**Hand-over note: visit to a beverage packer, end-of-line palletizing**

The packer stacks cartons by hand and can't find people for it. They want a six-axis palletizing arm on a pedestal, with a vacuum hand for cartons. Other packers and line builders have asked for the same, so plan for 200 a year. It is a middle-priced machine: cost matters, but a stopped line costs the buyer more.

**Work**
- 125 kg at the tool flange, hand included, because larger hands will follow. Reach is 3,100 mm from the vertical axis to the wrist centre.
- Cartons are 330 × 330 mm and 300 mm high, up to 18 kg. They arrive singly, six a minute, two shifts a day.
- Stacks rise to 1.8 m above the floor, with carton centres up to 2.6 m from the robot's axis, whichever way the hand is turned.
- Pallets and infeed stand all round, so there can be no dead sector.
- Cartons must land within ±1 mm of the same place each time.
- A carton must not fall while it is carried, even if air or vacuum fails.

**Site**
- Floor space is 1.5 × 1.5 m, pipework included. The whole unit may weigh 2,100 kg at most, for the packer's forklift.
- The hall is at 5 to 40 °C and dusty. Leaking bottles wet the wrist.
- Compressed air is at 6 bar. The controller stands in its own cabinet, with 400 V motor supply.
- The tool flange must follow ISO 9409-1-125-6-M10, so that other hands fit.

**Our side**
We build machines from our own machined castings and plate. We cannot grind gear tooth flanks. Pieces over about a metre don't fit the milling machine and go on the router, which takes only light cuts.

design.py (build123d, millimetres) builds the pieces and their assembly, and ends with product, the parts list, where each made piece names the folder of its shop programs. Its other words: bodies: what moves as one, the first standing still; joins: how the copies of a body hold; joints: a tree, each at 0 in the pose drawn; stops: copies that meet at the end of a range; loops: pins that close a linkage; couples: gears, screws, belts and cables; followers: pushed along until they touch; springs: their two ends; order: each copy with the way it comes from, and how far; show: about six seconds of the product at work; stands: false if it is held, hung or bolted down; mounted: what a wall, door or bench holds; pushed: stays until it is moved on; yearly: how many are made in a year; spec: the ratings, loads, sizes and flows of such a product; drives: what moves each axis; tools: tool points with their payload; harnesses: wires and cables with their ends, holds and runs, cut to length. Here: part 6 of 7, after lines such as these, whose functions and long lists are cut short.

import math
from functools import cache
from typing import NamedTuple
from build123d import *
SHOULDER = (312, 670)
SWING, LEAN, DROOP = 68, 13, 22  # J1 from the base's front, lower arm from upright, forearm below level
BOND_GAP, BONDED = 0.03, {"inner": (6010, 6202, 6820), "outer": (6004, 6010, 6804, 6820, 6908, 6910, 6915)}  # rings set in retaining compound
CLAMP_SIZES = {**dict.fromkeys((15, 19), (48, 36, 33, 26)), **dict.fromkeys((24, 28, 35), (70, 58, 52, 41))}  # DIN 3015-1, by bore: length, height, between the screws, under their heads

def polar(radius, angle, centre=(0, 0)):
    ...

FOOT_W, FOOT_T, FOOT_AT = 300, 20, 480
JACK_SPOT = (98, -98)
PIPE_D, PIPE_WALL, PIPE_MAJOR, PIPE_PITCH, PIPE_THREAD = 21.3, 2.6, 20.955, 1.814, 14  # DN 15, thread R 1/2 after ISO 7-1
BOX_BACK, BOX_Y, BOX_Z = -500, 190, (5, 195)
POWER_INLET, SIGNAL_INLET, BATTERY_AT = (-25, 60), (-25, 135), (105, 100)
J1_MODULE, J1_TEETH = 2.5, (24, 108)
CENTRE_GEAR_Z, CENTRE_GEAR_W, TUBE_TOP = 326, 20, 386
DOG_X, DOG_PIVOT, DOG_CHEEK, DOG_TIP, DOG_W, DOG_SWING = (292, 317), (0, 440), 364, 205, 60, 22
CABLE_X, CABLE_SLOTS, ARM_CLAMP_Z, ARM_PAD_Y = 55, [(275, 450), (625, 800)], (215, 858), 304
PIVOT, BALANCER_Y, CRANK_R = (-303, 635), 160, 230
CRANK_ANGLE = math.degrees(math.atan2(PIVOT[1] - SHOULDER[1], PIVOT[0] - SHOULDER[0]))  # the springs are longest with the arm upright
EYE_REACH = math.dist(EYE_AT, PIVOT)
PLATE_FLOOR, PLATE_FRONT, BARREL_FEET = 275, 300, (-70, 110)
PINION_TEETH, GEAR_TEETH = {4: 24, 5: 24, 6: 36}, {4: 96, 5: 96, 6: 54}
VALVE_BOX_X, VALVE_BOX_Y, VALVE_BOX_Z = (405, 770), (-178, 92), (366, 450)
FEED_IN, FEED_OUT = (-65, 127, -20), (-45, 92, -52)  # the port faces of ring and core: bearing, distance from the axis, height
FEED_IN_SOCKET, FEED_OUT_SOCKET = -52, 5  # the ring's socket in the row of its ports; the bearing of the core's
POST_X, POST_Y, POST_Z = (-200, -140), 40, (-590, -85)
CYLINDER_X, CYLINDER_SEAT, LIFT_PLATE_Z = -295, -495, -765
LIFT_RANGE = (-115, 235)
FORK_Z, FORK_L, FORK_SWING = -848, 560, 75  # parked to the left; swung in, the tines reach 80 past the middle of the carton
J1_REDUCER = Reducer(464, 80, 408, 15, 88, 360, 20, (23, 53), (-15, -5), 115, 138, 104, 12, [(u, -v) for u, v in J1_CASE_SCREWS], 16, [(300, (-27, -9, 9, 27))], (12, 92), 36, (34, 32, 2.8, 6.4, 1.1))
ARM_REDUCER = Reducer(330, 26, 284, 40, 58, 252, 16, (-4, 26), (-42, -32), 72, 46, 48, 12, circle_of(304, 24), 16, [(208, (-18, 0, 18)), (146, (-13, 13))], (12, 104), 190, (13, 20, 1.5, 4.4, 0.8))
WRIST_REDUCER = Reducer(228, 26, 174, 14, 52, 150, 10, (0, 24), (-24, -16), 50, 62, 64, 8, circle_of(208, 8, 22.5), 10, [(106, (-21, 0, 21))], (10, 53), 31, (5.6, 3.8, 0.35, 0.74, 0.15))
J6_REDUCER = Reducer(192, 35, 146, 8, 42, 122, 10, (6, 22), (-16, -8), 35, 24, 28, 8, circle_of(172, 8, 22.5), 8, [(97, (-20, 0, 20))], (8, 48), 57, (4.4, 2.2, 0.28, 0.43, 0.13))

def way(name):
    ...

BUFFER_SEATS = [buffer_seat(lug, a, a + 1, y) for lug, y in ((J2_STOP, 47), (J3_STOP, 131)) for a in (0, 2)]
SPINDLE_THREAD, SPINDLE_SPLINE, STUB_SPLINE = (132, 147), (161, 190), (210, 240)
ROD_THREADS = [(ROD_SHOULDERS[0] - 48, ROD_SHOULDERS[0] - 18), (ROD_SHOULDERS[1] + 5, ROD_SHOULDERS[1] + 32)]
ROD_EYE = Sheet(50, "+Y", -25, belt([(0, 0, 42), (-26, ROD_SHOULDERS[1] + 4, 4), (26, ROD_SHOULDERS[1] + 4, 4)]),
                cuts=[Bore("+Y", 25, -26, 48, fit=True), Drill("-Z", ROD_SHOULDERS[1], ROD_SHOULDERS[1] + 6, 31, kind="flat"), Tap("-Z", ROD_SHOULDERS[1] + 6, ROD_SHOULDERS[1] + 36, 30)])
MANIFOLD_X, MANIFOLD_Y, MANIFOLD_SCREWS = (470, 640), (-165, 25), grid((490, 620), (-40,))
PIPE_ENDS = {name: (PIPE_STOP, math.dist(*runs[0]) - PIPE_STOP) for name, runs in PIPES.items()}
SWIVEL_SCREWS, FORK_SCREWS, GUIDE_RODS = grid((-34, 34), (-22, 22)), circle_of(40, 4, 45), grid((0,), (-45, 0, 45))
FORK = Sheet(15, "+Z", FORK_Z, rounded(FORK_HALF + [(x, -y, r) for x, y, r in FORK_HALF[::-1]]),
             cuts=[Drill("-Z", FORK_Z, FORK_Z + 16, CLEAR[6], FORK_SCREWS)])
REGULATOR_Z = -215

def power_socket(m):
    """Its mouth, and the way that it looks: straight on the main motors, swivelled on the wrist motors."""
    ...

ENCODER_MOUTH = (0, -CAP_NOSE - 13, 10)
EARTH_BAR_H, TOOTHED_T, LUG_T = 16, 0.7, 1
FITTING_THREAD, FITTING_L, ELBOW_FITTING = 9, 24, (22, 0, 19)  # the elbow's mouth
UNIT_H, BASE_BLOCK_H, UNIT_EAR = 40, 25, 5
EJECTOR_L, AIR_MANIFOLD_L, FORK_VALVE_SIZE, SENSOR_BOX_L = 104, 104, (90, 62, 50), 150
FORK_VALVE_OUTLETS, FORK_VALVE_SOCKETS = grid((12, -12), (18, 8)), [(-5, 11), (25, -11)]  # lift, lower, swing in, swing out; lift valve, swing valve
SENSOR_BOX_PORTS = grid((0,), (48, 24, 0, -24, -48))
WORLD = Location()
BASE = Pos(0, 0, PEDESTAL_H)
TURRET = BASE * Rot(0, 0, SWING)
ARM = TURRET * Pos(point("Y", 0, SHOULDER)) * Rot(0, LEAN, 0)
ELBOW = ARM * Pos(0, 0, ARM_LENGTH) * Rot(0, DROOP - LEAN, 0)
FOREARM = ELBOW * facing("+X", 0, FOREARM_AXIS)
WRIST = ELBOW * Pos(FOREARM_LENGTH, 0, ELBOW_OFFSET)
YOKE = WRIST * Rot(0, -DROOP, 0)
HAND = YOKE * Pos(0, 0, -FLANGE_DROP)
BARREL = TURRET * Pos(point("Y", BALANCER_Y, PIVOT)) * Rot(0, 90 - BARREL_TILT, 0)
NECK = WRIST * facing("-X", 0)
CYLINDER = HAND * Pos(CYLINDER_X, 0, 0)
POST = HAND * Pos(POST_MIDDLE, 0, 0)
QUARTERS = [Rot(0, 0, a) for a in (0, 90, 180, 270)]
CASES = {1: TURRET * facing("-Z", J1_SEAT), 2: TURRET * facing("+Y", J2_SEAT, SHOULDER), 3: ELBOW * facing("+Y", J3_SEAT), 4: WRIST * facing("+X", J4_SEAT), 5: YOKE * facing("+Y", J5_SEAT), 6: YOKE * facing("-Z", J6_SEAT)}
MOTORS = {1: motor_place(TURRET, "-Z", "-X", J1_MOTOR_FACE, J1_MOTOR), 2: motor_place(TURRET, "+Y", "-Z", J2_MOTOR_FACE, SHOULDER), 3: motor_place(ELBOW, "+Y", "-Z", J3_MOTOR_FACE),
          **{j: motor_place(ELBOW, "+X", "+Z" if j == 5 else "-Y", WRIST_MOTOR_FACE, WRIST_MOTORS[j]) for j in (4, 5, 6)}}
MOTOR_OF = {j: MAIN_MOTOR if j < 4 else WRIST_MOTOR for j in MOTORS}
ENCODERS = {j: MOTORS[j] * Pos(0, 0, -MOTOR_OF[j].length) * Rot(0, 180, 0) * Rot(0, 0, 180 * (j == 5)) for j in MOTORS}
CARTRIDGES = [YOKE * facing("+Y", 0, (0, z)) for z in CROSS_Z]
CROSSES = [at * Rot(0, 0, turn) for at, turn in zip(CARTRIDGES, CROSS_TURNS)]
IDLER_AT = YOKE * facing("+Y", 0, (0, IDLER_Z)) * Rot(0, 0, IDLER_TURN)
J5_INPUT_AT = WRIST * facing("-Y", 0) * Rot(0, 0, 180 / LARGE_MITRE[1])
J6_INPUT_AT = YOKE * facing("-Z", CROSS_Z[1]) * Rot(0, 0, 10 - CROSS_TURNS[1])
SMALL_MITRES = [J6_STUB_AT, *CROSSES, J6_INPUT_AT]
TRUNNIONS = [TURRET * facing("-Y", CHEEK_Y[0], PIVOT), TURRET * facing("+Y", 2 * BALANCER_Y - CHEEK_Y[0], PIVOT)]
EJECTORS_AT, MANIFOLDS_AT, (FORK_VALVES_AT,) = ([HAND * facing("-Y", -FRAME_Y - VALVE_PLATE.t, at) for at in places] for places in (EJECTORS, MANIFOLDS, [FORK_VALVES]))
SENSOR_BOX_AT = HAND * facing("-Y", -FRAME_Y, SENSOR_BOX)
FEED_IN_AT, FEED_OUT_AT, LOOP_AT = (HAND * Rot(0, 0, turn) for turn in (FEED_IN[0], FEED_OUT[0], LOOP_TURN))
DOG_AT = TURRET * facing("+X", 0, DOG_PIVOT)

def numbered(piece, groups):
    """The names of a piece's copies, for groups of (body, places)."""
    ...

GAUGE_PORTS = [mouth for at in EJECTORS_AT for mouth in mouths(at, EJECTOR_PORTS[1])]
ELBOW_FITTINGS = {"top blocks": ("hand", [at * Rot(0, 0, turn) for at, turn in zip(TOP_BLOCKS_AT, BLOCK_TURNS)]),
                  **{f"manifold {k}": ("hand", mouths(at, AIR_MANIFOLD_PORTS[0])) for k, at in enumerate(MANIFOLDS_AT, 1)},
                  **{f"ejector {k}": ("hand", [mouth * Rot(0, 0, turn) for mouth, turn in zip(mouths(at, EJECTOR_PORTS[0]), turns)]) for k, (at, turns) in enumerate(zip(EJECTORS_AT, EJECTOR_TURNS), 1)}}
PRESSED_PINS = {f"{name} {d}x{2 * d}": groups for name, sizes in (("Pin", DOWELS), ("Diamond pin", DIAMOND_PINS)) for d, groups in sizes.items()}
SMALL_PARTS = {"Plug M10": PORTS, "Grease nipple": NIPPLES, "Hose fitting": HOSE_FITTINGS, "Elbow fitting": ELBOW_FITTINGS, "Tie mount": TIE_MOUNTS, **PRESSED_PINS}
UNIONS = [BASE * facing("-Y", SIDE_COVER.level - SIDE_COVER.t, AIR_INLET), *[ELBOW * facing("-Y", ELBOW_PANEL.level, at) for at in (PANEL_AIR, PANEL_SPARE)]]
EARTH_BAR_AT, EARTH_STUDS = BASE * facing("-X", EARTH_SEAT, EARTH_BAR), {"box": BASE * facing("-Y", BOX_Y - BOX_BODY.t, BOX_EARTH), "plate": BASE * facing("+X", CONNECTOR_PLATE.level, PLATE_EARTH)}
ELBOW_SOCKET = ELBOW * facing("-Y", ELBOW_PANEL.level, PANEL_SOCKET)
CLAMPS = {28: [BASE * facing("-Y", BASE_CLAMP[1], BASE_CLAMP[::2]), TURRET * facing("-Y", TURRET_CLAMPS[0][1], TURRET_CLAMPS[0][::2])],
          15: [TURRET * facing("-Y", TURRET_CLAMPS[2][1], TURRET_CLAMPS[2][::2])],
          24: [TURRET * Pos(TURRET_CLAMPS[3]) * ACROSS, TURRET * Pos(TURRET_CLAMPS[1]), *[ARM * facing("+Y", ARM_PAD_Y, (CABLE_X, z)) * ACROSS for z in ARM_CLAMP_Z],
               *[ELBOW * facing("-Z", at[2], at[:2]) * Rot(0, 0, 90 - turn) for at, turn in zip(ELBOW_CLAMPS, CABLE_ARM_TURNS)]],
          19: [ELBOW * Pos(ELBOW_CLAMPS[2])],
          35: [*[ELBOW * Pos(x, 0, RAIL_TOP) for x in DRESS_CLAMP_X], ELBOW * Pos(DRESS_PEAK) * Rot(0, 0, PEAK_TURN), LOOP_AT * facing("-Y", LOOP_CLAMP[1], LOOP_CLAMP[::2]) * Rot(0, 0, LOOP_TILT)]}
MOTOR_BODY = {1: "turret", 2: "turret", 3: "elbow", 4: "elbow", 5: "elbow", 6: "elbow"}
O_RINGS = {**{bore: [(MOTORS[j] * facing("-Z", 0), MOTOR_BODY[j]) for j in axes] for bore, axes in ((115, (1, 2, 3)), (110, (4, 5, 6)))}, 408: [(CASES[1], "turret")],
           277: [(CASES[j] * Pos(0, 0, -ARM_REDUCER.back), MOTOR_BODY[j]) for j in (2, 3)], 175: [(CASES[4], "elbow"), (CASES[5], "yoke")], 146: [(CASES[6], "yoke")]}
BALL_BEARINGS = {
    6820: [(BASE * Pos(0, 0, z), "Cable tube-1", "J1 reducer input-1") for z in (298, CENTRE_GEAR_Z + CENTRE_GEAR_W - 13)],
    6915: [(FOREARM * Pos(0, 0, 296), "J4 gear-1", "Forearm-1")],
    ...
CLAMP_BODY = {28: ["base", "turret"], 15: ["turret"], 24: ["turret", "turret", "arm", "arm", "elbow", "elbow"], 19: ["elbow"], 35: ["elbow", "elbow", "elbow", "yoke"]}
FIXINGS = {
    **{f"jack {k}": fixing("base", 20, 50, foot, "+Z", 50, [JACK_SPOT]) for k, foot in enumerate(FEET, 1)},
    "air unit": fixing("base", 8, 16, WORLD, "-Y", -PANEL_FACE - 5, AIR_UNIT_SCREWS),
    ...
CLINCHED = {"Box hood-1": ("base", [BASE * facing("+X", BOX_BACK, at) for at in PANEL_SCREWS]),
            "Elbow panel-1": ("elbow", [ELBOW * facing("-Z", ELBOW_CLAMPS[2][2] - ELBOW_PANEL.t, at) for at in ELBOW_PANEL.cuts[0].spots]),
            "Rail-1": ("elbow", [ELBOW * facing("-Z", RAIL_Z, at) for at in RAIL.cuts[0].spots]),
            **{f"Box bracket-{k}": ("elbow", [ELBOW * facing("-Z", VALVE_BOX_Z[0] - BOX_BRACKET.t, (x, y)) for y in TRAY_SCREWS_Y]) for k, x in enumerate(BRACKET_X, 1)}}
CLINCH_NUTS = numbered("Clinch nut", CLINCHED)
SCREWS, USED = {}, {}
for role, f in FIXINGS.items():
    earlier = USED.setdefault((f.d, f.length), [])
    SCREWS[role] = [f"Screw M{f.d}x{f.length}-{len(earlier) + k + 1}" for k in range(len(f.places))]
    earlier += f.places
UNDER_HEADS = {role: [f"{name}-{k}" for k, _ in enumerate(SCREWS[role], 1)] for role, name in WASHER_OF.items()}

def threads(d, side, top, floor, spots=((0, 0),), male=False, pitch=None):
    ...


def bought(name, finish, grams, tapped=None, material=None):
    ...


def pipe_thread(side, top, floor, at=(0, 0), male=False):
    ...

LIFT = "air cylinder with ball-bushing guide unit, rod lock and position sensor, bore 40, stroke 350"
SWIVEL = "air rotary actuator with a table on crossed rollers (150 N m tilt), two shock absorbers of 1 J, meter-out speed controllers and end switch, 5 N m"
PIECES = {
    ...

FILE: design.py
    "Lift cylinder": bought(LIFT, "aluminium", 2600), "Lift rod": bought(LIFT, "chrome", 3600),
    "Swivel body": bought(SWIVEL, "aluminium", 1300, threads(6, "Z", LIFT_PLATE_Z, LIFT_PLATE_Z - 16, SWIVEL_SCREWS)), "Swivel table": bought(SWIVEL, "steel", 400, threads(6, "Z", FORK_Z + FORK.t, LIFT_PLATE_Z - 54.2, FORK_SCREWS)),
    "Carton": {**bought("beverage carton", "#c8303a paint", 10000, material="card"), "prop": True},
    **{f"Clamp {bore}": bought(f"cable block clamp DIN 3015, {bore} mm", "black plastic", grams) for bore, grams in ((15, 36), (19, 33), (24, 78), (28, 73), (35, 64))},  # two halves that close over the laid harness
}
PIECES["J5 reducer input bearing"] = {**PIECES["Wrist reducer bearing"], "grams": 26}
PIECES["Balancer rod"]["threads"] = [t for span in ROD_THREADS for t in threads(30, "Z", *span, male=True)]
PIECES["Foot plate"]["threads"] = threads(20, "Z", FOOT_T, 0, [JACK_SPOT])
PIECES["J5 spindle"]["threads"] = threads(45, "Z", *SPINDLE_THREAD, male=True)
for name, (first, last) in PIPE_ENDS.items():
    PIECES[f"{name} pipe"]["threads"] = pipe_thread("Z", first, first + PIPE_THREAD, male=True) + pipe_thread("Z", last, last - PIPE_THREAD, male=True)
PIECES["Rod eye"]["threads"] = threads(30, "Z", ROD_EYE.cuts[-1].top, ROD_EYE.cuts[-1].floor)


def copies(name, last, first=1):
    return [f"{name}-{k}" for k in range(first, last + 1)]


def one(names):
    return [name if name[-2] == "-" else f"{name}-1" for name in names.split(", ")]


REDUCER_OF = {1: ("J1", 1), 2: ("Arm", 1), 3: ("Arm", 2), 4: ("Wrist", 1), 5: ("Wrist", 2), 6: ("J6", 1)}
INPUT = {1: "J1 reducer input-1", 2: "Arm reducer input-1", 3: "Arm reducer input-2", 4: "J4 reducer input-1", 5: "J5 reducer input-1", 6: "J6 reducer input-1"}


def case_of(j):
    name, k = REDUCER_OF[j]
    return [f"{name} reducer case-{k}", *copies(f"{name} reducer bearing", 2 * k, 2 * k - 1)]


def carrier_of(j):
    name, k = REDUCER_OF[j]
    return [f"{name} reducer carrier-{k}", *copies(f"{name} reducer disc", 2 * k, 2 * k - 1), *copies(f"{name} reducer crank", 3 * k, 3 * k - 2)]


def reducer(j):
    return [*case_of(j), *carrier_of(j), INPUT[j]]


def motor(j, *parts):
    name, k = ("Main", j) if j < 4 else ("Wrist", j - 3)
    return [c for part in parts for c in (copies(f"{name} motor bearing", 2 * k, 2 * k - 1) if part == "bearing" else [f"{name} motor {part}-{k}"])]


PINION_PARTS = {1: one("J1 pinion, Washer M12"), 2: [INPUT[2]], 3: [INPUT[3]], **{j: [f"J{j} pinion-1", f"Washer M8-{j - 3}"] for j in (4, 5, 6)}}
# The concentric shafts make the wrist a differential: motor 5 turns with J4 too, and shaft and motor 6 with J4 and J5. Each rotor is one body on one axis; its shares stand as hinges through its bearings
SHARES = {"motor 5 with J4": "Wrist motor bearing-3", "motor 6 with J4": "Wrist motor bearing-5", "motor 6 with J5": "Wrist motor bearing-6", "shaft 6 with J5": "Bearing 6804 inner-2"}
BODIES = {
    "base": [*one("Base, Cable tube"), *copies("Tube bush", 2), *carrier_of(1)],
    "turret": [*one("Turret, Shaft seal, Cable guard, J1 pointer, Dog bush"), *copies("Trunnion pin", 2), *case_of(1), *case_of(2)],
    "J1 dog": ["J1 dog-1"],
    "centre gear": ["Centre gear-1", INPUT[1]],
    "arm": [*one("Lower arm, Eye pin, Keeper"), *copies("Buffer", 4), *carrier_of(2), *carrier_of(3)],
    "barrel": [*one("Barrel, Barrel cover, Front plate, Rod guide, Rod wiper"), *copies("Trunnion bush", 2), *copies("Thrust washer", 2)],
    "rod": one("Balancer rod, Spring disc, Rod nut, Rod eye, Eye bush, Outer spring, Middle spring, Inner spring"),
    "elbow": [*one("Elbow housing, Elbow panel, Cable arm, Forearm, Rail, Dress arm, Valve tray, Valve manifold, Hand socket, Hand plug"), *copies("Sleeve seal", 2), *copies("Box bracket", 2),
              *copies("Bulkhead union", 3, 2), *copies("Panel nut", 4, 2), *case_of(3), *case_of(4)],
    **{f"rotor {j}": motor(j, "rotor") + PINION_PARTS[j] for j in MOTORS},
    **{name: [copy] for name, copy in SHARES.items()},
    "shaft 4": [*one("J4 gear, J4 tube, J4 sleeve, J4 gear seal"), INPUT[4]],
    "shaft 5": one("J5 gear, J5 tube, J5 sleeve, J5 gear seal, J5 spindle, Inner spacer, Lock nut, Large mitre gear, Pin 5x12-1, Pin 5x12-2"),
    "shaft 6": one("J6 gear, J6 tube, J6 sleeve, J6 stub, Circlip, Small mitre gear, Pin 5x26"),
    "wrist": [*one("Wrist housing, Cartridge seal, Outer spacer, Retainer"), *copies("Neck shim", 2), *carrier_of(4), *carrier_of(5)],
    "input 5": [INPUT[5], *one("Large mitre gear-2, Pin 5x12-3, Pin 5x12-4")],
    "yoke": [*one("Yoke, J5 cover, J5 reducer input bearing, Idler stud, Side case cover, Feed-through ring, Torque arm, Loop bracket"), *copies("Cartridge", 2), *copies("Cartridge shim", 2), *case_of(5), *case_of(6)],
    **{f"cross shaft {k}": [f"Cross shaft-{k}", f"Cross spacer-{k}", f"Small mitre gear-{k + 1}", f"Pin 5x26-{k + 1}"] for k in (1, 2)},
    "idler": ["Idler-1"],
    "input 6": [INPUT[6], *one("Small mitre gear-4, Pin 5x26-4")],
    "hand": [*one("Tool flange, Feed-through core, Adapter, Frame roof, Dress mast, Deck, Post, Cylinder shelf, Valve plate, Fork valves, Vacuum switch, Sensor box, Regulator, Lift cylinder, Carton"),
             *copies("Frame side", 2), *copies("Top block", 4), *copies("Side block", 2), *copies("Pad leg", 2), *copies("Pad plate", 2), *copies("Suction cup", 16), *copies("Ejector", 3), *copies("Air manifold", 2), *carrier_of(6)],
    "lift": one("Lift rod, Swivel body"),
    "fork": one("Swivel table, Fork, Swing key"),
}
for j, body in MOTOR_BODY.items():
    BODIES[body] += [c for c in motor(j, "frame", "stator", "brake", "cover", "bearing") if c not in SHARES.values()] + [f"Encoder {part}-{j}" for part in ("board", "socket", "cap")]
for bore, bodies in CLAMP_BODY.items():
    for k, body in enumerate(bodies, 1):
        BODIES[body].append(f"Clamp {bore}-{k}")
for bore, rows in O_RINGS.items():
    for k, (_, body) in enumerate(rows, 1):
        BODIES[body].append(f"O-ring {bore}-{k}")
for sheet, (body, _) in CLINCHED.items():
    BODIES[body] += CLINCH_NUTS[sheet]
for piece, groups in SMALL_PARTS.items():
    for name, (body, _) in groups.items():
        BODIES[body] += numbered(piece, groups)[name]
for role, f in FIXINGS.items():
    BODIES[f.body] += SCREWS[role] + UNDER_HEADS.get(role, [])

PANELS = ["Air panel-1", *copies("Side panel", 3)]
JOINS = [
    *[[f"Leg-{k}", other, "weld"] for k in range(1, 5) for other in (f"Foot plate-{k}", "Top plate-1", PANELS[k - 1], PANELS[k % 4])],  # MAG fillets
    *[[*one(pair), "weld"] for pair in ("Box hood, Box body", "Box bracket-1, Rail", "Box bracket-2, Rail", "Dress arm, Rail")],  # MAG
    *[[f"J{j} tube-1", f"J{j} {end}-1", "weld"] for j in (4, 5, 6) for end in ("gear", "sleeve")],  # TIG, clear of the hardened teeth; the journals are ground afterwards
    *[[*one(pair), "weld"] for pair in ("Frame side-1, Deck", "Frame side-2, Deck", "Post, Deck", "Post, Cylinder shelf", "Dress mast, Frame side", "Swing key, Fork")],  # TIG
    *[[f"Pad leg-{k}", other, "weld"] for k in (1, 2) for other in ("Post-1", f"Pad plate-{k}", "Cylinder shelf-1")],
    *[[*one(pair), "press"] for pair in ("Shaft seal, Turret", "Sleeve seal, Forearm", "Trunnion bush-1, Barrel", "Trunnion bush-2, Barrel", "Eye bush, Rod eye", "Idler stud, Yoke",
                                         "Rod wiper, Rod guide", "Sleeve seal-2, Forearm", "J4 gear seal, J4 gear", "J5 gear seal, J5 gear", "Cartridge seal, Wrist housing")],
    *[[copy, host, "press"] for piece, groups in PRESSED_PINS.items() for host, pins in numbered(piece, groups).items() for copy in pins],
    *[[f"Pin 5x26-{k}", f"Small mitre gear-{k}", "press"] for k in range(1, 5)], *[[f"Pin 5x12-{k}", f"Large mitre gear-{(k + 1) // 2}", "press"] for k in range(1, 5)],
    *[[copy, sheet, "press"] for sheet, nuts in CLINCH_NUTS.items() for copy in nuts],
    [*one("J5 reducer input bearing, J5 cover"), "glue"],  # retaining compound
    *[[f"Encoder socket-{j}", f"Encoder board-{j}", "solder"] for j in MOTORS],
    ["Circlip-1", "J6 stub-1", "snap"], *[[copy, "Cable tube-1", "snap"] for copy in copies("Tube bush", 2)],
    ["Hand plug-1", "Hand socket-1", "press"],  # plugged in and latched
    ["Air unit knob-1", "Air unit-1", "press"],
]
for number, rows in BALL_BEARINGS.items():
    for k, (_, *mates) in enumerate(rows, 1):
        for side, mate in zip(("inner", "outer"), mates):
            if (race := f"Bearing {number} {side}-{k}") not in SHARES.values():
                next(body for body in BODIES.values() if mate in body).append(race)
                JOINS.append([race, mate, "glue" if number in BONDED[side] else "press"])  # where a seat has the ring's own size it is a push fit; lock nut and retainer clamp the 6009s


def spot(frame, *at):
    return [round(v, 4) for v in (frame * Pos(*at or (0, 0, 0))).position]


def along(frame, direction="+Z"):
    return [round(v, 8) for v in (frame * Pos(way(direction) if isinstance(direction, str) else Vector(direction).normalized())).position - frame.position]


def hinge(name, on, frame, side="+Z", moves=None, **more):
    return {"name": name, "type": "hinge", "on": on, "moves": moves or name, "at": spot(frame), "axis": along(frame, side), **more}


J2_RANGE, J3_RANGE = (-60, 76), (-222, 79)  # from the upright arm, and from the forearm square to it
ROD_REACH = [math.dist(polar(CRANK_R, CRANK_ANGLE - a, SHOULDER), PIVOT) for a in (0, J2_RANGE[1])]
JOINTS = [
    hinge("J1", "base", BASE * Pos(0, 0, 250), moves="turret", range=[-185 - SWING, 185 - SWING]),
    hinge("J1 dog", "turret", DOG_AT * Pos(0, 0, sum(DOG_X) / 2), range=[-DOG_SWING, DOG_SWING]),
    hinge("J2", "turret", CASES[2], moves="arm", range=[a - LEAN for a in J2_RANGE]),
    hinge("J3", "arm", CASES[3], moves="elbow", range=[a - DROOP + LEAN for a in J3_RANGE]),
    hinge("J4", "elbow", CASES[4], moves="wrist", range=[-360, 360]),
    hinge("J5", "wrist", CASES[5], moves="yoke", range=[a - 90 + DROOP for a in (-125, 125)]),
    hinge("J6", "yoke", CASES[6], moves="hand", range=[-360, 360]),
    {"name": "fork lift", "type": "slide", "on": "hand", "moves": "lift", "at": spot(CYLINDER, 0, 0, CYLINDER_SEAT), "axis": along(HAND), "range": list(LIFT_RANGE)},
    hinge("fork swing", "lift", CYLINDER * Pos(0, 0, LIFT_PLATE_Z - 30), moves="fork", range=[-FORK_SWING, 0], after={"fork lift": LIFT_RANGE[0]}),
    hinge("balancer", "turret", BARREL, "+Y", "barrel", range=[-31, 16]),
    {"name": "balancer rod", "type": "slide", "on": "barrel", "moves": "rod", "at": spot(BARREL, 0, 0, PLATE_FLOOR), "axis": along(BARREL), "range": [ROD_REACH[0] - EYE_REACH - 1, ROD_REACH[1] - EYE_REACH + 1]},
    hinge("centre gear", "turret", BASE * Pos(0, 0, CENTRE_GEAR_Z)),
    *[hinge(f"rotor {j}", MOTOR_BODY[j], MOTORS[j]) for j in (1, 2, 3, 4)],
    hinge("shaft 4", "elbow", FOREARM * Pos(0, 0, 304)),
    hinge("input 5", "wrist", J5_INPUT_AT * Pos(0, 0, 70)),
    hinge("shaft 5", "wrist", WRIST * Pos(-90, 0, 0), "+X"),
    hinge("motor 5 with J4", "elbow", MOTORS[5]),
    hinge("rotor 5", "motor 5 with J4", MOTORS[5]),
    hinge("input 6", "yoke", J6_INPUT_AT * Pos(0, 0, 60)),
    hinge("cross shaft 2", "yoke", CROSSES[1] * Pos(0, 0, 80)),
    hinge("idler", "yoke", IDLER_AT * Pos(0, 0, 95)),
    hinge("cross shaft 1", "yoke", CROSSES[0] * Pos(0, 0, 80)),
    hinge("shaft 6 with J5", "wrist", WRIST * Pos(-186, 0, 0), "+X"),
    hinge("shaft 6", "shaft 6 with J5", WRIST * Pos(-186, 0, 0), "+X"),
    hinge("motor 6 with J4", "elbow", MOTORS[6]),
    hinge("motor 6 with J5", "motor 6 with J4", MOTORS[6]),
    hinge("rotor 6", "motor 6 with J5", MOTORS[6]),
]


def gears(follows, drive, ratio, pair):
    return {"follows": follows, "drive": drive, "ratio": ratio, "between": one(pair)}


def reduced(follows, j, ratio):
    return {"follows": follows, "drive": f"J{j}", "ratio": ratio, "between": [INPUT[j], "J5 reducer input bearing-1" if j == 5 else carrier_of(j)[0]], "unit": True}


STAGE = {j: -teeth / PINION_TEETH[j] for j, teeth in GEAR_TEETH.items()}
COUPLES = [
    reduced("centre gear", 1, -J1_REDUCER.ratio), gears("rotor 1", "centre gear", J1_TEETH[1] / J1_TEETH[0], "J1 pinion, Centre gear"),
    reduced("rotor 2", 2, ARM_REDUCER.ratio), reduced("rotor 3", 3, -ARM_REDUCER.ratio),
    reduced("shaft 4", 4, WRIST_REDUCER.ratio), gears("rotor 4", "shaft 4", STAGE[4], "J4 pinion, J4 gear"),
    reduced("input 5", 5, WRIST_REDUCER.ratio - 1), gears("shaft 5", "input 5", 1, "Large mitre gear-1, Large mitre gear-2"),
    gears("motor 5 with J4", "J4", STAGE[5], "J5 pinion, J5 gear"), gears("rotor 5", "shaft 5", STAGE[5], "J5 pinion, J5 gear"),
    reduced("input 6", 6, J6_REDUCER.ratio), gears("cross shaft 2", "input 6", -1, "Small mitre gear-3, Small mitre gear-4"),
    gears("idler", "cross shaft 2", -1, "Idler, Cross shaft-2"), gears("cross shaft 1", "idler", -1, "Cross shaft-1, Idler"),
    gears("shaft 6 with J5", "J5", 1, "Small mitre gear-1, Small mitre gear-2"), gears("shaft 6", "cross shaft 1", 1, "Small mitre gear-1, Small mitre gear-2"),
    gears("motor 6 with J4", "J4", STAGE[6], "J6 pinion, J6 gear"), gears("motor 6 with J5", "shaft 6 with J5", STAGE[6], "J6 pinion, J6 gear"), gears("rotor 6", "shaft 6", STAGE[6], "J6 pinion, J6 gear"),
]


# ---------------------------------------------------------------- order of assembly
def put(names, frame=WORLD, side="+Z", travel=100):
    return {"put": one(names) if isinstance(names, str) else list(names), "from": along(frame, side), "travel": travel}


def each(names, frame, side, travel):
    return [put([name], frame, side, travel) for name in one(names)]


def fasten(role, recess=2):
    return put(SCREWS[role], FIXINGS[role].places[0], travel=FIXINGS[role].length + recess)


def fasten_each(role):
    return [{**fasten(role), "put": [screw]} for screw in SCREWS[role]]


def aside(name, steps, frame=WORLD, side="+Z", travel=100):
    return [{"group": name, "steps": steps}, put([f"@{name}"], frame, side, travel)]


def fasten_with_washers(role):
    """Each screw comes with its washer captive on it."""
    travel = FIXINGS[role].length + 2
    return [step for screw, washer, at in zip(SCREWS[role], UNDER_HEADS[role], FIXINGS[role].places) for step in aside(f"{screw} with washer", [put([screw]), put([washer], at, "-Z", travel)], at, travel=travel)]


def inserted(piece, group):
    """A group's plugs, nipples, fittings or dowels, one at a time."""
    groups = SMALL_PARTS[piece]
    return [put([copy], at, travel=14) for copy, at in zip(numbered(piece, groups)[group], groups[group][1])]


def bearing(number, k, side, travel):
    return put([f"Bearing {number} {race}-{k}" for race in ("inner", "outer")], BALL_BEARINGS[number][k - 1][0], side, travel)


def clamp(bore, k):
    return [put([f"Clamp {bore}-{k}"], CLAMPS[bore][k - 1], travel=20), fasten(f"clamp {bore}-{k}", 22)]


def seal(bore, k):
    return put([f"O-ring {bore}-{k}"], O_RINGS[bore][k - 1][0], travel=10)


def with_nuts(sheet):
    return [put([sheet]), put(CLINCH_NUTS[sheet], CLINCHED[sheet][1][0], travel=5)]


def box_bracket(k):
    nuts = {"put": CLINCH_NUTS[f"Box bracket-{k}"], "path": [[5 * v for v in along(ELBOW, "-Z")], [40 * v for v in along(ELBOW, "+X")]]}
    return aside(f"box bracket {k}", [put([f"Box bracket-{k}"]), nuts], ELBOW)


def union(copy, k, place):
    return [put([copy], place, travel=25), put([f"Panel nut-{k}"], place, "-Z", 18)]


def servo(j):
    steps = [put(motor(j, "frame", "stator", "rotor", "brake", "cover", "bearing")),
             *aside(f"encoder {j}", [put([f"Encoder board-{j}"]), put([f"Encoder socket-{j}"], ENCODERS[j], "-Z", 20)], ENCODERS[j], travel=30), fasten(f"board {j}"), fasten(f"socket {j}"),
             put([f"Encoder cap-{j}"], ENCODERS[j], travel=40), fasten(f"cap {j}"), *[put([copy], MOTORS[j], travel=90) for copy in PINION_PARTS[j]], fasten(f"pinion {j}")]
    return [seal(115, j) if j < 4 else seal(110, j - 3), *aside(f"servo {j}", steps, MOTORS[j], "-Z", 130), fasten(f"motor {j}")]


def drive_shaft(j):
    pressed_on = bearing(6004, 1, "-Z", 30) if j == 6 else put(f"J{j} gear seal", FOREARM, "-Z", 30)
    return aside(f"drive shaft {j}", [put(f"J{j} gear"), put(f"J{j} tube", FOREARM, travel=30), put(f"J{j} sleeve", FOREARM, travel=30), pressed_on], FOREARM, travel=1400)


def small_mitre(k):
    return [put([f"Small mitre gear-{k}"], SMALL_MITRES[k - 1], "-Z", 30), put([f"Pin 5x26-{k}"], SMALL_MITRES[k - 1], "+X", 30)]


def cross_shaft(k):
    at = CARTRIDGES[k - 1]
    steps = [put([f"Cross shaft-{k}"]), bearing(6004, 2 * k + 1, "-Z", 80), *each(f"Cross spacer-{k}, Cartridge-{k}", at, "-Z", 80), bearing(6004, 2 * k, "-Z", 40), *small_mitre(k + 1), put([f"Cartridge shim-{k}"], at, "-Z", 80)]
    return [*aside(f"cross shaft {k}", steps, at, travel=110), fasten(f"cartridge {k}")]


PEDESTAL_STEPS = [
    put(copies("Foot plate", 4)), put(copies("Leg", 4)), *[put([panel], quarter, "-Y") for panel, quarter in zip(PANELS, QUARTERS)], put("Top plate"), *inserted("Pin 12x24", "Top plate-1"), *inserted("Diamond pin 12x24", "Top plate-1"),
    *[put(copies(name, count), travel=60) for name, count in (("Anchor stud", 8), ("Washer M16", 8), ("Nut M16", 8), ("Nut M20", 4))], *[fasten(f"jack {k}") for k in range(1, 5)],
    *aside("air supply", [put("Tee"), put("Riser pipe"), *each("Branch pipe, Pipe elbow-1", WORLD, "-X", 30), put(copies("Valve pipe", 2), side="-Z"),
                          *[put([f"Ball valve-{k}", f"Ball valve lever-{k}"], side="-Z", travel=30) for k in (1, 2)], *each("Union pipe, Pipe union, Down pipe, Pipe elbow-2", WORLD, "-Z", 30),
                          *each("Floor pipe, Pipe elbow-3", WORLD, "-Y", 30), put("Supply pipe", side="-X", travel=30),
                          put("Air unit, Air unit knob", travel=30), *each("Long nipple, Outlet elbow", WORLD, "+X", 30),
                          *[step for k in range(1, 5) for step in each(f"Short nipple-{k}, Outlet tee-{k}", WORLD, "-Z", 30)], *each("Short nipple-5, Outlet cap", WORLD, "-Z", 30),
                          put(copies("Outlet coupling", 4), side="+X", travel=30)], side="-Y"), fasten("air unit"),
]
BASE_STEPS = [
    *aside("base", [put(case_of(1) + carrier_of(1)), put("Cable tube", side="-Z", travel=200), fasten("cable tube"), put("Tube bush-1", side="-Z", travel=20),
                    *aside("base casting", [put("Base"), *inserted("Pin 12x24", "Base-1"), *inserted("Plug M10", "base")], side="-Z", travel=220), fasten("J1 carrier"), put("Clamp 28-1", side="-Y", travel=200)]),
    put(UNDER_HEADS["base"], travel=20), fasten("base"), put("J1 stop"), fasten("J1 stop"),
    bearing(6820, 1, "+Z", 100), put([INPUT[1]]), bearing(6820, 2, "+Z", 70), put("Centre gear"), fasten("centre gear"), put("Tube bush-2", travel=20),
    *aside("connector box", [*with_nuts("Box hood-1"), put("Box body", side="+X", travel=180)], side="-X"), fasten("box"), fasten("box side"),
    put("Earth bar", side="-X", travel=40), fasten("earth bar"), put("Toothed washer-1", side="-Y", travel=10), {"put": SCREWS["box earth"], "path": [[0, -60, 0], [-150, 0, 0]]},
]

TURRET_STEPS = [
    put("O-ring 408", travel=120), *aside("turret", [put("Turret"), put("Shaft seal", side="-Z"), *inserted("Diamond pin 12x24", "Turret-1"), *inserted("Plug M10", "turret")], travel=150), fasten("J1 case"),
    *each("J1 dog, Dog bush", TURRET, "+X", 40), fasten("dog"), put("J1 pointer", TURRET, "+X"), fasten("pointer"), *clamp(28, 2), *clamp(24, 1), *clamp(24, 2), *clamp(15, 1), *servo(1),
    seal(277, 1), put(case_of(2) + carrier_of(2), CASES[2], travel=200), fasten("J2 case"), *servo(2),
    *aside("lower arm", [put("Lower arm"), *[put([f"Buffer-{k}"], ARM * at, travel=22) for k, at in enumerate(BUFFER_SEATS, 1)], *inserted("Diamond pin 12x24", "Lower arm-1")], ARM, "+Y", 30),
    fasten("J2 carrier", 150), *inserted("Plug M10", "arm"), *clamp(24, 3), *clamp(24, 4),
]
UPPER_ARM_STEPS = [
    *aside("upper arm", [
        put("Elbow housing"), seal(277, 2), put(case_of(3) + carrier_of(3), CASES[3], travel=200), fasten("J3 case"),
        *drive_shaft(6), bearing(6908, 1, "+Z", 1400), *drive_shaft(5), bearing(6910, 1, "+Z", 1400), *drive_shaft(4), bearing(6915, 1, "+Z", 1400),
        *aside("forearm", [put("Forearm"), put("Sleeve seal-2", FOREARM, "-Z", 50)], FOREARM, travel=1400), *fasten_with_washers("forearm"), put("Sleeve seal", FOREARM, travel=200), *inserted("Plug M10", "elbow"),
        put("Cable arm", ELBOW, "+Y"), fasten("cable arm")], ELBOW, "-Y", 300), fasten("J3 carrier", 120),
    *servo(3),
]
# The wrist motors come after the wrist, so that the three shafts turn freely while their splines enter.
WRIST_MOTOR_STEPS = [
    *servo(4), *servo(5), *servo(6), *clamp(24, 5), *clamp(24, 6),
    *aside("elbow panel", [*with_nuts("Elbow panel-1"), *union("Bulkhead union-2", 2, UNIONS[1]), *union("Bulkhead union-3", 3, UNIONS[2]), *union("Hand socket-1", 4, ELBOW_SOCKET), *clamp(19, 1)], ELBOW, "-Y", 200), fasten("elbow panel"),
]
J4_DOWEL, J5_DOWEL = inserted("Pin 10x20", "Wrist housing-1")
WRIST_STEPS = [
    seal(175, 1),
    *aside("wrist", [
        put("Wrist housing"), J4_DOWEL, *inserted("Plug M10", "wrist"), put("Cartridge seal", WRIST, "+Y", 30), bearing(6010, 1, "+Z", 20), put("Neck shim", NECK, travel=200),
        *aside("bevel cartridge", [
            put("J5 spindle"), put("Large mitre gear-1", NECK, "-Z", 50), put("Pin 5x12-1", NECK, "+X", 20), put("Pin 5x12-2", NECK, "-X", 20),
            *aside("stub", [put("J6 stub"), bearing(6804, 1, "-Z", 30), *small_mitre(1)], NECK, "-Z", 250), bearing(6804, 2, "+Z", 70), put("Circlip", NECK, travel=70),
            bearing(6009, 1, "+Z", 200), *each("Inner spacer, Outer spacer", NECK, "+Z", 200), bearing(6009, 2, "+Z", 200), put("Lock nut", NECK, travel=120)], NECK, travel=250),
        *each("Neck shim-2, Retainer", NECK, "+Z", 120), put(reducer(4), NECK), fasten("J4 carrier"), put("Yoke", YOKE, "-Z", 250), J5_DOWEL,
        *aside("J5 gearing", [put(reducer(5) + one("J5 reducer input bearing")), put("Large mitre gear-2", J5_INPUT_AT, "-Z", 30), put("Pin 5x12-3", J5_INPUT_AT, "+X", 20), put("Pin 5x12-4", J5_INPUT_AT, "-X", 20)], J5_INPUT_AT),
        fasten("J5 carrier"), *each("O-ring 175-2, J5 cover", J5_INPUT_AT, "+Z", 100), *fasten_with_washers("J5 case"),
        seal(146, 1), *aside("J6 gearing", [put(reducer(6)), *small_mitre(4)], CASES[6]), fasten("J6 case"), *cross_shaft(1), *cross_shaft(2), put("Idler stud", IDLER_AT, travel=40),
        *aside("idler", [put("Idler"), bearing(6202, 1, "-Z", 20)], IDLER_AT, travel=30), put("Side case cover", IDLER_AT), fasten("side case"), *inserted("Plug M10", "yoke"),
        *aside("tool flange", [put("Tool flange"), *inserted("Pin 8x16", "Tool flange-1"), *inserted("Diamond pin 10x20", "Tool flange-1")], CASES[6]), fasten("flange")], WRIST, "+X", 200),
    *fasten_each("J4 case"),
]
BALANCER_STEPS = [
    *aside("balancer", [
        put("Front plate"), put("Rod guide", BARREL, travel=130), fasten("guide"), put("Rod wiper", BARREL, travel=10), *inserted("Grease nipple", "guide"),
        put("Balancer rod", BARREL, travel=500), *each("Inner spring, Middle spring, Outer spring, Spring disc, Rod nut", BARREL, "-Z", 450),
        *aside("barrel", [put("Barrel"), put("Trunnion bush-1", BARREL, "-Y", 30), put("Trunnion bush-2", BARREL, "+Y", 30)], BARREL, "-Z", 500), fasten("front plate"),
        put("Rod eye", BARREL, travel=50), put("Eye bush", BARREL, "+Y", 70), put("Thrust washer-1", BARREL, "-Y", 10), put("Thrust washer-2", BARREL, "+Y", 10)], BARREL, "-X", 10),
    *[step for k, at in enumerate(TRUNNIONS, 1) for step in (put([f"Trunnion pin-{k}"], at, travel=70), fasten(f"trunnion {k}"))], put("Eye pin", ARM, "+Y", 130),
    {"put": ["Keeper-1"], "path": [[20 * v for v in along(ARM, "-Y")], [35 * v for v in along(TURRET, "-X")], [0, 0, 400]]}, fasten("keeper"),
    *inserted("Grease nipple", "trunnions"), *inserted("Grease nipple", "eye"), put("Barrel cover", BARREL, "-Z"), fasten("barrel cover"),
]
BALANCER_STEPS[1] = {"put": ["@balancer"], "path": [[60 * v for v in along(TURRET, "-X")], [0, 0, 500]]}
COVER_STEPS = [
    *aside("connector plate", [put("Connector plate"), put([*copies("Inlet", 2), "Battery case-1"], side="-X"), fasten("inlets"), put("Toothed washer-2", side="+X", travel=10), fasten("plate earth")], side="-X"), fasten("connector plate"),
    fasten("clamp 28-1", 22), *aside("side cover", [put("Side cover"), *union("Bulkhead union-1", 1, UNIONS[0])], side="-Y"), fasten("side cover"), put("Cable guard", TURRET, "-Y", 30), fasten("guard"),
]
VALVE_PLATE_STEPS = [
    put("Valve plate"), *[step for k in (1, 2, 3) for step in (put([f"Ejector-{k}"], HAND, "-Y"), fasten(f"ejector {k}"), *inserted("Elbow fitting", f"ejector {k}"))],
    put("Vacuum switch", GAUGE_PORTS[0], travel=14), *inserted("Plug M10", "ejectors"),
    *[step for k in (1, 2) for step in (put([f"Air manifold-{k}"], HAND, "-Y"), fasten(f"air manifold {k}"))], *inserted("Elbow fitting", "manifold 2"), *inserted("Elbow fitting", "manifold 1"),
    put("Fork valves", HAND, "-Y"), fasten("fork valves"), *inserted("Hose fitting", "units"), *inserted("Tie mount", "plate"),
]
HAND_STEPS = [
    *aside("rail", [*with_nuts("Rail-1"), *box_bracket(1), *box_bracket(2), put("Dress arm", ELBOW, "+Y")], ELBOW), fasten("rail"),
    *aside("valves", [put("Valve tray"), put("Valve manifold", ELBOW), fasten("manifold")], ELBOW), fasten("tray"), *clamp(35, 1), *clamp(35, 2), *clamp(35, 3), put("Hand plug", ELBOW_SOCKET, travel=30),
    *aside("feed-through", [
        put("Feed-through ring, Feed-through core"), put("Loop bracket", HAND, travel=30), fasten("loop bracket"), *clamp(35, 4), *inserted("Hose fitting", "ring"), *inserted("Hose fitting", "core"),
        *aside("adapter", [put("Adapter"), *inserted("Diamond pin 10x20", "Adapter-1"), *inserted("Pin 8x16", "Adapter-1")], HAND, "-Z", 30)], HAND, "-Z", 130),
    fasten("adapter"), put("Torque arm", HAND, "+Y", 30), fasten("torque arm"), fasten("torque lug"),
    *aside("hand", [
        put("Deck"), put(copies("Frame side", 2), HAND), *each("Post, Pad leg-1, Pad leg-2, Cylinder shelf", HAND, "-X", 80), *each("Pad plate-1, Pad plate-2, Dress mast", HAND, "+X", 50),
        put("Frame roof", HAND, "+Y", 220), fasten("roof"), fasten("post", 62),
        *[step for k in range(1, 5) for step in aside(f"top block {k}", [put([f"Top block-{k}"]), *inserted("Plug M10", f"top block {k}")], HAND, "-Z")], fasten("top blocks"), put(copies("Side block", 2), HAND, "+X"), fasten("side blocks"),
        *inserted("Plug M10", "side blocks"), put(copies("Suction cup", 12), HAND, "-Z", 15), put(copies("Suction cup", 16, 13), HAND, "+X", 15),
        *inserted("Elbow fitting", "top blocks"), *inserted("Hose fitting", "side blocks"), *aside("valve plate", VALVE_PLATE_STEPS, HAND, "-Y"), fasten("valve plate"),
        put("Sensor box", HAND, "-Y"), fasten("sensor box"), *inserted("Tie mount", "mast"), put("Regulator", HAND, "-Y"), fasten("regulator"),
        put("Lift cylinder, Lift rod", HAND, "-X", 150), fasten("cylinder"), put("Swivel body, Swivel table", HAND, "-Z"), *fasten_each("swivel"), *aside("fork", [put("Fork"), put("Swing key", HAND, travel=30)], HAND, "-Z", 30), fasten("fork")], HAND, "-Z"),
    fasten("frame"), put("Carton", HAND, "-Z"),
]
ORDER = PEDESTAL_STEPS + BASE_STEPS + TURRET_STEPS + UPPER_ARM_STEPS + WRIST_STEPS + WRIST_MOTOR_STEPS + BALANCER_STEPS + COVER_STEPS + HAND_STEPS


# ---------------------------------------------------------------- wiring
# The controller, in a cabinet of its own, is the source of every rail; its stop button and safety contactors cut the amplifiers and drop the brakes.
#   400 V three-phase from a six-axis amplifier: J1 to J3 17 A (43 A peak), J4 to J6 6 A (15 A peak); single 600 V cores from the power inlet, in sleeves and conduits
#   Earth: from the leading PE contact of each inlet to a bar on bare iron of the base; from there a core to the PE contact of each motor plug, and a wire each to the box and its plate,
#     whose lugs lie on toothed washers on spots kept free of paint
#   90 V DC from the brake unit: 0.4 A a brake, on two cores to the motor's power plug
#   5 V, 0.3 A, and an RS-485 pair from the amplifier's encoder inputs: one cable an encoder, from the signal inlet
#   6 V from the battery case, fused 0.5 A, on two cores of each encoder cable; a 3.3 V regulator on each board keeps the turn count from it only while the 5 V is off
#   24 V, 1 A from the hand's inputs and outputs: signal inlet, elbow socket, valve manifold, the feed-through's slip rings, sensor box; from there the fork valves, the vacuum switch and the fork's two sensors
#   24 V to an input of the cabinet: the service unit's pressure switch, on its own lead
#   Air, 6 bar: service unit, base union, elbow union, valve manifold. Its four stations feed the four passages of the feed-through:
#     VACUUM and BLOW, each through a manifold to the three ejectors (front, side and rear cups); the rod lock, switched by LIFT or LOWER through two diodes; the fork valves' air, vented when the 24 V is off
#   The fork lifts on 3 bar, 317 N: 66 for itself, 40 for seals and bushings, and the rest for a carton of up to 20 kg. Its rod lock opens only while LIFT or LOWER is on, and so holds it at any height and when the air fails
#   The swivel is throttled to 120 degrees a second, at which the fork brings 0.25 J to a shock absorber
def end(copy, by, frame, at, out, leaves=None, **more):
    return {"on": copy, "by": by, "at": spot(frame, *at), "out": along(frame, out), **({"exit": leaves} if leaves else {}), **more}


def clamped(bore, k):
    return {"by": f"Clamp {bore}-{k}", "at": spot(CLAMPS[bore][k - 1], 0, 0, CLAMP_SIZES[bore][1] / 2), "along": along(CLAMPS[bore][k - 1], "+X")}


def tied(copy, frame, at, direction):
    return {"tie": copy, "at": spot(frame, *at), "along": along(frame, direction)}


def breakout(frame, at, direction, **more):
    return {"at": spot(frame, *at), "along": along(frame, direction), **more}


def via(frame, *points):
    return [spot(frame, *at) for at in points]


def run(start, length, finish, points=(), cover=None):
    stations = [start, length, *points, finish]
    return {"via": stations, "cover": cover} if cover else stations


def sleeved(start, length, finish, points=()):
    return run(start, length, finish, points, "sleeve")


def to_motor(start, length, j, points=()):
    return run(start, length, f"motor {j}", points, "conduit 10" if j < 4 else "conduit 7")


def cable(kind, d, start, finish, cores, first=1, pins=({}, {})):
    return {"kind": kind, "d": d, "from": start, "to": finish, "cores": [[net, str(pins[0].get(net, first + k)), str(pins[1].get(net, k + 1)), colour, amps] for k, (net, colour, amps) in enumerate(cores)]}


def air_line(d, start, finish, colour="black"):
    return {"kind": f"{colour} PU hose", "d": d, "from": start, "to": finish}


def hose(name, d, start, finish, length, points=(), colour="black"):
    return {"name": name, "ends": {"a": start, "b": finish}, "runs": [run("a", length, "b", points)], "cables": [air_line(d, "a", "b", colour)]}


def power_wires(j):
    """A motor's phases, brake and earth, as single fine-stranded cores."""
    mm2, amps = (4, 17) if j < 4 else (1.5, 6)
    cores = [(f"U{j}", 1, mm2, "red", amps), (f"V{j}", 2, mm2, "white", amps), (f"W{j}", 6, mm2, "black", amps), (f"BRAKE{j}+", 4, 0.5, "brown", 0.4), (f"BRAKE{j}-", 5, 0.5, "blue", 0.4), ("PE", "PE", mm2, "green-yellow", 0)]
    return [[net, f"earth.{j}" if net == "PE" else f"power.{k}", f"motor {j}.{pin}", f"{size} mm2 PTFE flex 600 V {colour}", load] for k, (net, pin, size, colour, load) in enumerate(cores, 6 * j - 5)]


def encoder_cable(j):
    cores = [("+5V", "red", 0.05), ("GND", "black", 0.05), (f"A{j}", "white", 0.02), (f"B{j}", "green", 0.02), ("+6V", "orange", 0.01), ("GND", "grey", 0.01)]
    return cable("6x0.25 screened torsion robot cable, twisted pairs", 6, "signal", f"encoder {j}", cores, 6 * j - 5)


HAND_CORES = [("+24V", "brown", 1), ("0V", "blue", 1), ("VACUUM", "white", 0.1), ("BLOW", "green", 0.1), ("LIFT", "yellow", 0.1), ("LOWER", "red", 0.1), ("SWING", "grey", 0.1),
              ("GRIPPED", "pink", 0.01), ("HEIGHT", "black", 0.01), ("SWUNG", "violet", 0.01)]
M8_PINS = {"+24V": 1, "LOWER": 2, "0V": 3, **dict.fromkeys(("LIFT", "SWING", "GRIPPED", "HEIGHT", "SWUNG"), 4)}  # IEC 61076-2-104, four poles: supply on 1 and 3, signal on 4, a second signal on 2
TRUNK_PINS = {"+24V": 1, "0V": 2, "LIFT": 3, "LOWER": 4, "SWING": 5, "GRIPPED": 7, "HEIGHT": 9, "SWUNG": 11}  # the sensor box leads pins 4 and 2 of each port in turn to its trunk's 3 to 12
POWER_EXITS = {1: along(TURRET, "-Z"), 2: along(TURRET, "-X"), 3: along(ELBOW, "+X")}
ENCODER_EXITS = {1: along(TURRET, "+Y"), 2: along(TURRET, "-X"), 3: along(ELBOW, "+X"), 4: along(ELBOW, "-Z"), 5: along(ELBOW, "-Y"), 6: along(ELBOW, "-Z")}
INLET_BACK, PANEL_BACK, PORT_Z = BOX_BACK + 4, (0, 0, -18), VALVE_BOX_Z[0] + 26
ARM_HARNESS = {
    "name": "Arm", "after": "@elbow panel",
    "ends": {**{name: end("Connector plate-1", "heavy-duty 46", BASE, (INLET_BACK, *at), "+X", drawn=f"Inlet-{k}", amps=amps, keyed="coding pins", fitted_in_place=True) for k, (name, at, amps) in enumerate((("power", POWER_INLET, 25), ("signal", SIGNAL_INLET, 10)), 1)},
             "battery": end("Battery case-1", "Micro-Fit 2x6", BASE, (BOX_BACK + 52, *BATTERY_AT), "+X", row=[0, 0, 1]),
             "earth": end("Earth bar-1", "ferrule", EARTH_BAR_AT, (0, 7, 10), "+Y", row=[0, -1, 0], pitch=8),
             **{f"{name} earth": end(f"Inlet-{k}", "ferrule", BASE, (INLET_BACK, y - 50, z), "+X") for k, (name, (y, z)) in enumerate((("power", POWER_INLET), ("signal", SIGNAL_INLET)), 1)},
             **{f"{name} earth": end(SCREWS[f"{name} earth"][0], "ring M6", at, (0, 0, TOOTHED_T), "+X", row=along(at)) for name, at in EARTH_STUDS.items()},
             "air in": end("Bulkhead union-1", "fitting", UNIONS[0], PANEL_BACK, "-Z"), "air out": end("Bulkhead union-2", "fitting", UNIONS[1], PANEL_BACK, "-Z"),
             "hand": end("Hand socket-1", "solder", ELBOW_SOCKET, PANEL_BACK, "-Z", pitch=1.5),
             **{f"motor {j}": end(motor(j, "frame")[0], "M23 6" if j < 4 else "M17 7", MOTORS[j], *power_socket(m), POWER_EXITS.get(j), keyed="length of its branch", fitted_in_place=True) for j, m in MOTOR_OF.items()},
             **{f"encoder {j}": end(f"Encoder socket-{j}", "M12 8", at, ENCODER_MOUTH, "-Y", ENCODER_EXITS[j], keyed="length of its branch") for j, at in ENCODERS.items()}},
    "holds": {"base": {**clamped(28, 1), "after": SCREWS["clamp 28-1"][0]}, "turret": clamped(28, 2), "guard": clamped(15, 1), "panel": clamped(19, 1),
              **{name: clamped(24, k) for k, name in enumerate(("corner", "below J2", "above J2", "below J3", "above J3", "cable arm"), 1)},
              "to earth": breakout(BASE, (-340, -30, 62), "+X"), "bonds": breakout(BASE, (-410, -75, 98), "+X"), "to J1": breakout(TURRET, (-220, -53, 545), "-Z"), "to J2": breakout(TURRET, (165, -190, 505), (0.3, -1, 0.1)),
              "to J3": breakout(ELBOW, (132, -110, -128), (-0.15, -1, -0.3)), "to J6": breakout(ELBOW, (150, -150, 50), (0, -0.5, 1)), "to J4": breakout(ELBOW, (170, -178, 185), "+Z")},
    "runs": [run("power", 165, "to earth", cover="ties"), sleeved("to earth", 425, "base", via(BASE, (-270, -40, 64), (-110, -135, 84))), run("signal", 585, "base", via(BASE, (-345, -40, 102), (-270, -45, 98), (-110, -135, 84)), "ties"),
             run("battery", 230, "signal", via(BASE, (-385, 50, 120)), "tape"),
             run("to earth", 115, "earth"), run("earth", 150, "bonds"), run("earth", 225, "box earth", via(BASE, (-356, 92, 110))), run("bonds", 105, "power earth"), run("bonds", 105, "signal earth"), run("bonds", 125, "plate earth"),
             run("air in", 225, "base", via(BASE, (-68, -195, 64))),
             # J1 twists the loop round the base's floor and the 0.6 m along its axis: 120 degrees a metre, or 155 if that stretch takes half. The cores bear 1,100, the signal cables 280, the hose 200.
             sleeved("base", 1540, "turret", via(BASE, (160, -110, 70), (210, 10, 55), (150, 145, 50), (30, 185, 50), (-25, 95, 70), (0, 0, 190)) + via(TURRET, (5, -3, 390), (35, -35, 520), (10, -55, 620))),
             sleeved("turret", 195, "to J1", via(TURRET, (-195, -54, 645))), sleeved("to J1", 180, "guard", via(TURRET, (-200, -48, 455))),
             to_motor("guard", 265, 1, via(TURRET, (-85, -55, 460), (-120, -95, 475), (-125, -150, 505))), run("guard", 310, "encoder 1", via(TURRET, (-80, -52, 470), (-105, -100, 560))),
             sleeved("guard", 390, "to J2", via(TURRET, (0, -64, 455), (115, -70, 490))), to_motor("to J2", 165, 2), run("to J2", 225, "encoder 2", via(TURRET, (215, -300, 555))),
             sleeved("to J1", 365, "corner", via(TURRET, (-240, -53, 445), (-290, -15, 405), (-255, 60, 385))), sleeved("corner", 310, "below J2", via(TURRET, (-190, 250, 383))),
             sleeved("below J2", 750, "above J2", via(TURRET, (200, 305, 440), (355, 329, 650))),
             sleeved("above J2", 680, "below J3", via(ARM, (CABLE_X, 300, 350), (CABLE_X, 262, 470), (CABLE_X, 262, 605), (CABLE_X, 300, 725))),
             sleeved("below J3", 740, "above J3", via(ARM, (0, 338, 1010)) + via(ELBOW, (-5, 372, 110), (135, 398, 172))),
             sleeved("above J3", 198, "cable arm"), sleeved("cable arm", 392, "panel", via(ELBOW, (368, 120, 118), (352, 55, 38), (298, 25, -35))),
             run("cable arm", 365, "air out", via(ELBOW, (355, 115, 108), (282, 45, 17))), run("cable arm", 322, "hand", via(ELBOW, (357, 115, 113), (312, 40, 47))),
             sleeved("panel", 205, "to J3", via(ELBOW, (150, -10, -66))), to_motor("to J3", 158, 3), run("to J3", 220, "encoder 3", via(ELBOW, (100, -220, -120))),
             sleeved("panel", 255, "to J6", via(ELBOW, (150, -15, -42), (142, -90, -10))), to_motor("to J6", 95, 6), run("to J6", 220, "encoder 6", via(ELBOW, (110, -190, 105), (40, -185, 115))),
             sleeved("to J6", 143, "to J4"), to_motor("to J4", 108, 4), run("to J4", 245, "encoder 4", via(ELBOW, (120, -185, 245), (40, -172, 262))),
             to_motor("to J4", 375, 5, via(ELBOW, (172, -160, 330), (172, -110, 402))), run("to J4", 400, "encoder 5", via(ELBOW, (120, -195, 240), (20, -160, 248), (0, -60, 252)))],
    "wires": [wire for j in MOTORS for wire in power_wires(j)] + [["PE", f"{name} earth.1", f"earth.{pin}", "4 mm2 green-yellow"] for pin, name in enumerate(("box", "plate", "signal", "power"), 7)]
             + [[net, f"battery.{2 * j - 1 + k}", f"signal.{6 * j - 1 + k}", f"AWG24 {colour}", 0.01] for j in MOTORS for k, (net, colour) in enumerate((("+6V", "orange"), ("GND", "grey")))],
    "cables": [*map(encoder_cable, MOTORS), cable("10x0.25 torsion robot cable", 6.5, "signal", "hand", HAND_CORES, 37), air_line(10, "air in", "air out")],
}


def fitting(piece, group, k):
    """The mouth of a group's k-th push-in fitting."""
    groups = SMALL_PARTS[piece]
    return end(numbered(piece, groups)[group][k - 1], "fitting", groups[group][1][k - 1], *((ELBOW_FITTING, "+X") if groups is ELBOW_FITTINGS else ((0, 0, FITTING_L), "+Z")))


def straight(group, k):
    return fitting("Hose fitting", group, k)


def angled(group, k):
    return fitting("Elbow fitting", group, k)


def valve_outlet(k):
    return end("Fork valves-1", "fitting", FORK_VALVES_AT, (-FORK_VALVE_SIZE[0] / 2, *FORK_VALVE_OUTLETS[k - 1]), "-X")


def valve_socket(k):
    return end("Fork valves-1", "M8 4", FORK_VALVES_AT, (*FORK_VALVE_SOCKETS[k - 1], FORK_VALVE_SIZE[2]), "+Z", along(HAND), keyed="length of its lead")


def box_port(k, leaves="-X"):
    return end("Sensor box-1", "M8 4", SENSOR_BOX_AT, (*SENSOR_BOX_PORTS[k - 1], BASE_BLOCK_H + 2), "+Z", along(HAND, leaves), keyed="length of its lead")


def regulator_port(x, depth, side):
    return end("Regulator-1", "fitting", POST, (x, -POST_Y - depth, REGULATOR_Z), side)


def hand_cable(d, start, finish, *nets, pins=({}, {})):
    """A cable with the named cores of the hand's; a lead to one unit carries 0.1 A at most."""
    cores = [(net, colour, amps if len(nets) > 3 else min(amps, 0.1)) for net, colour, amps in HAND_CORES if net in nets]
    return cable(f"{len(cores)}x0.25 robot cable", d, start, finish, cores, pins=pins)


def unit_lead(name, port, unit, nets, length, points=()):
    return {"name": name, "ends": {"box": port, "unit": unit}, "runs": [run("box", length, "unit", points)], "cables": [hand_cable(4, "box", "unit", *nets, pins=(M8_PINS, M8_PINS))]}


def side_hose(k, leg, y, lengths, points):
    """From the middle ejector to a side block, tied to the leg that carries it."""
    return {"name": f"Vacuum hose {k}", "ends": {"a": angled("ejector 2", 9 - k), "b": straight("side blocks", k - 4)}, "holds": {"leg": tied(leg, HAND, (POST_X[1] - 12, y, -640), "-Z")},
            "runs": [run("a", lengths[0], "leg", points), run("leg", lengths[1], "b")], "cables": [air_line(8, "a", "b")]}


CONDUIT = "conduit 26"
SLIP_NETS, PASSAGES = ("+24V", "0V", "LIFT", "LOWER", "SWING", "GRIPPED", "HEIGHT", "SWUNG"), ("lock", "vacuum", "blow", "fork")
DRESS = {
    "name": "Dress",
    "ends": {"valves": end("Valve manifold-1", "M12 8", ELBOW, (MANIFOLD_X[1], -66, PORT_Z), "+X"), "slip rings": end("Feed-through ring-1", "M12 8", FEED_IN_AT, (FEED_IN[1], FEED_IN_SOCKET, FEED_IN[2]), "+X"),
             **{f"{name} out": end("Valve manifold-1", "fitting", ELBOW, (MANIFOLD_X[1], 14 * k - 58, PORT_Z), "+X") for k, name in enumerate(PASSAGES, 1)},
             **{f"{name} in": straight("ring", k) for k, name in enumerate(PASSAGES, 1)}},
    "holds": {"tray": breakout(ELBOW, (775, -20, PORT_Z), "+X"), **{name: clamped(35, k) for k, name in enumerate(("rear", "front", "peak", "mast"), 1)}},
    "runs": [run("valves", 115, "tray"), *[run(f"{name} out", 140, "tray") for name in PASSAGES],
             run("tray", 167, "rear", cover=CONDUIT), run("rear", 286, "front", cover=CONDUIT), run("front", 455, "peak", cover=CONDUIT),
             # The loop follows J4 and J5 over their whole ranges. A full turn of J4 twists it by 240 degrees a metre.
             run("peak", 1450, "mast", via(HAND, (140, 90, 555), (285, 190, 520), (420, 255, 440), (535, 220, 310), (550, 85, 200), (450, -50, 165), (295, -135, 130)), CONDUIT),
             run("mast", 205, "slip rings"), *[run("mast", length, f"{name} in") for name, length in zip(PASSAGES, (185, 180, 180, 185))]],
    "cables": [hand_cable(6.5, "valves", "slip rings", *SLIP_NETS), *[air_line(8, f"{name} out", f"{name} in", "black" if name == "lock" else "blue") for name in PASSAGES]],
}
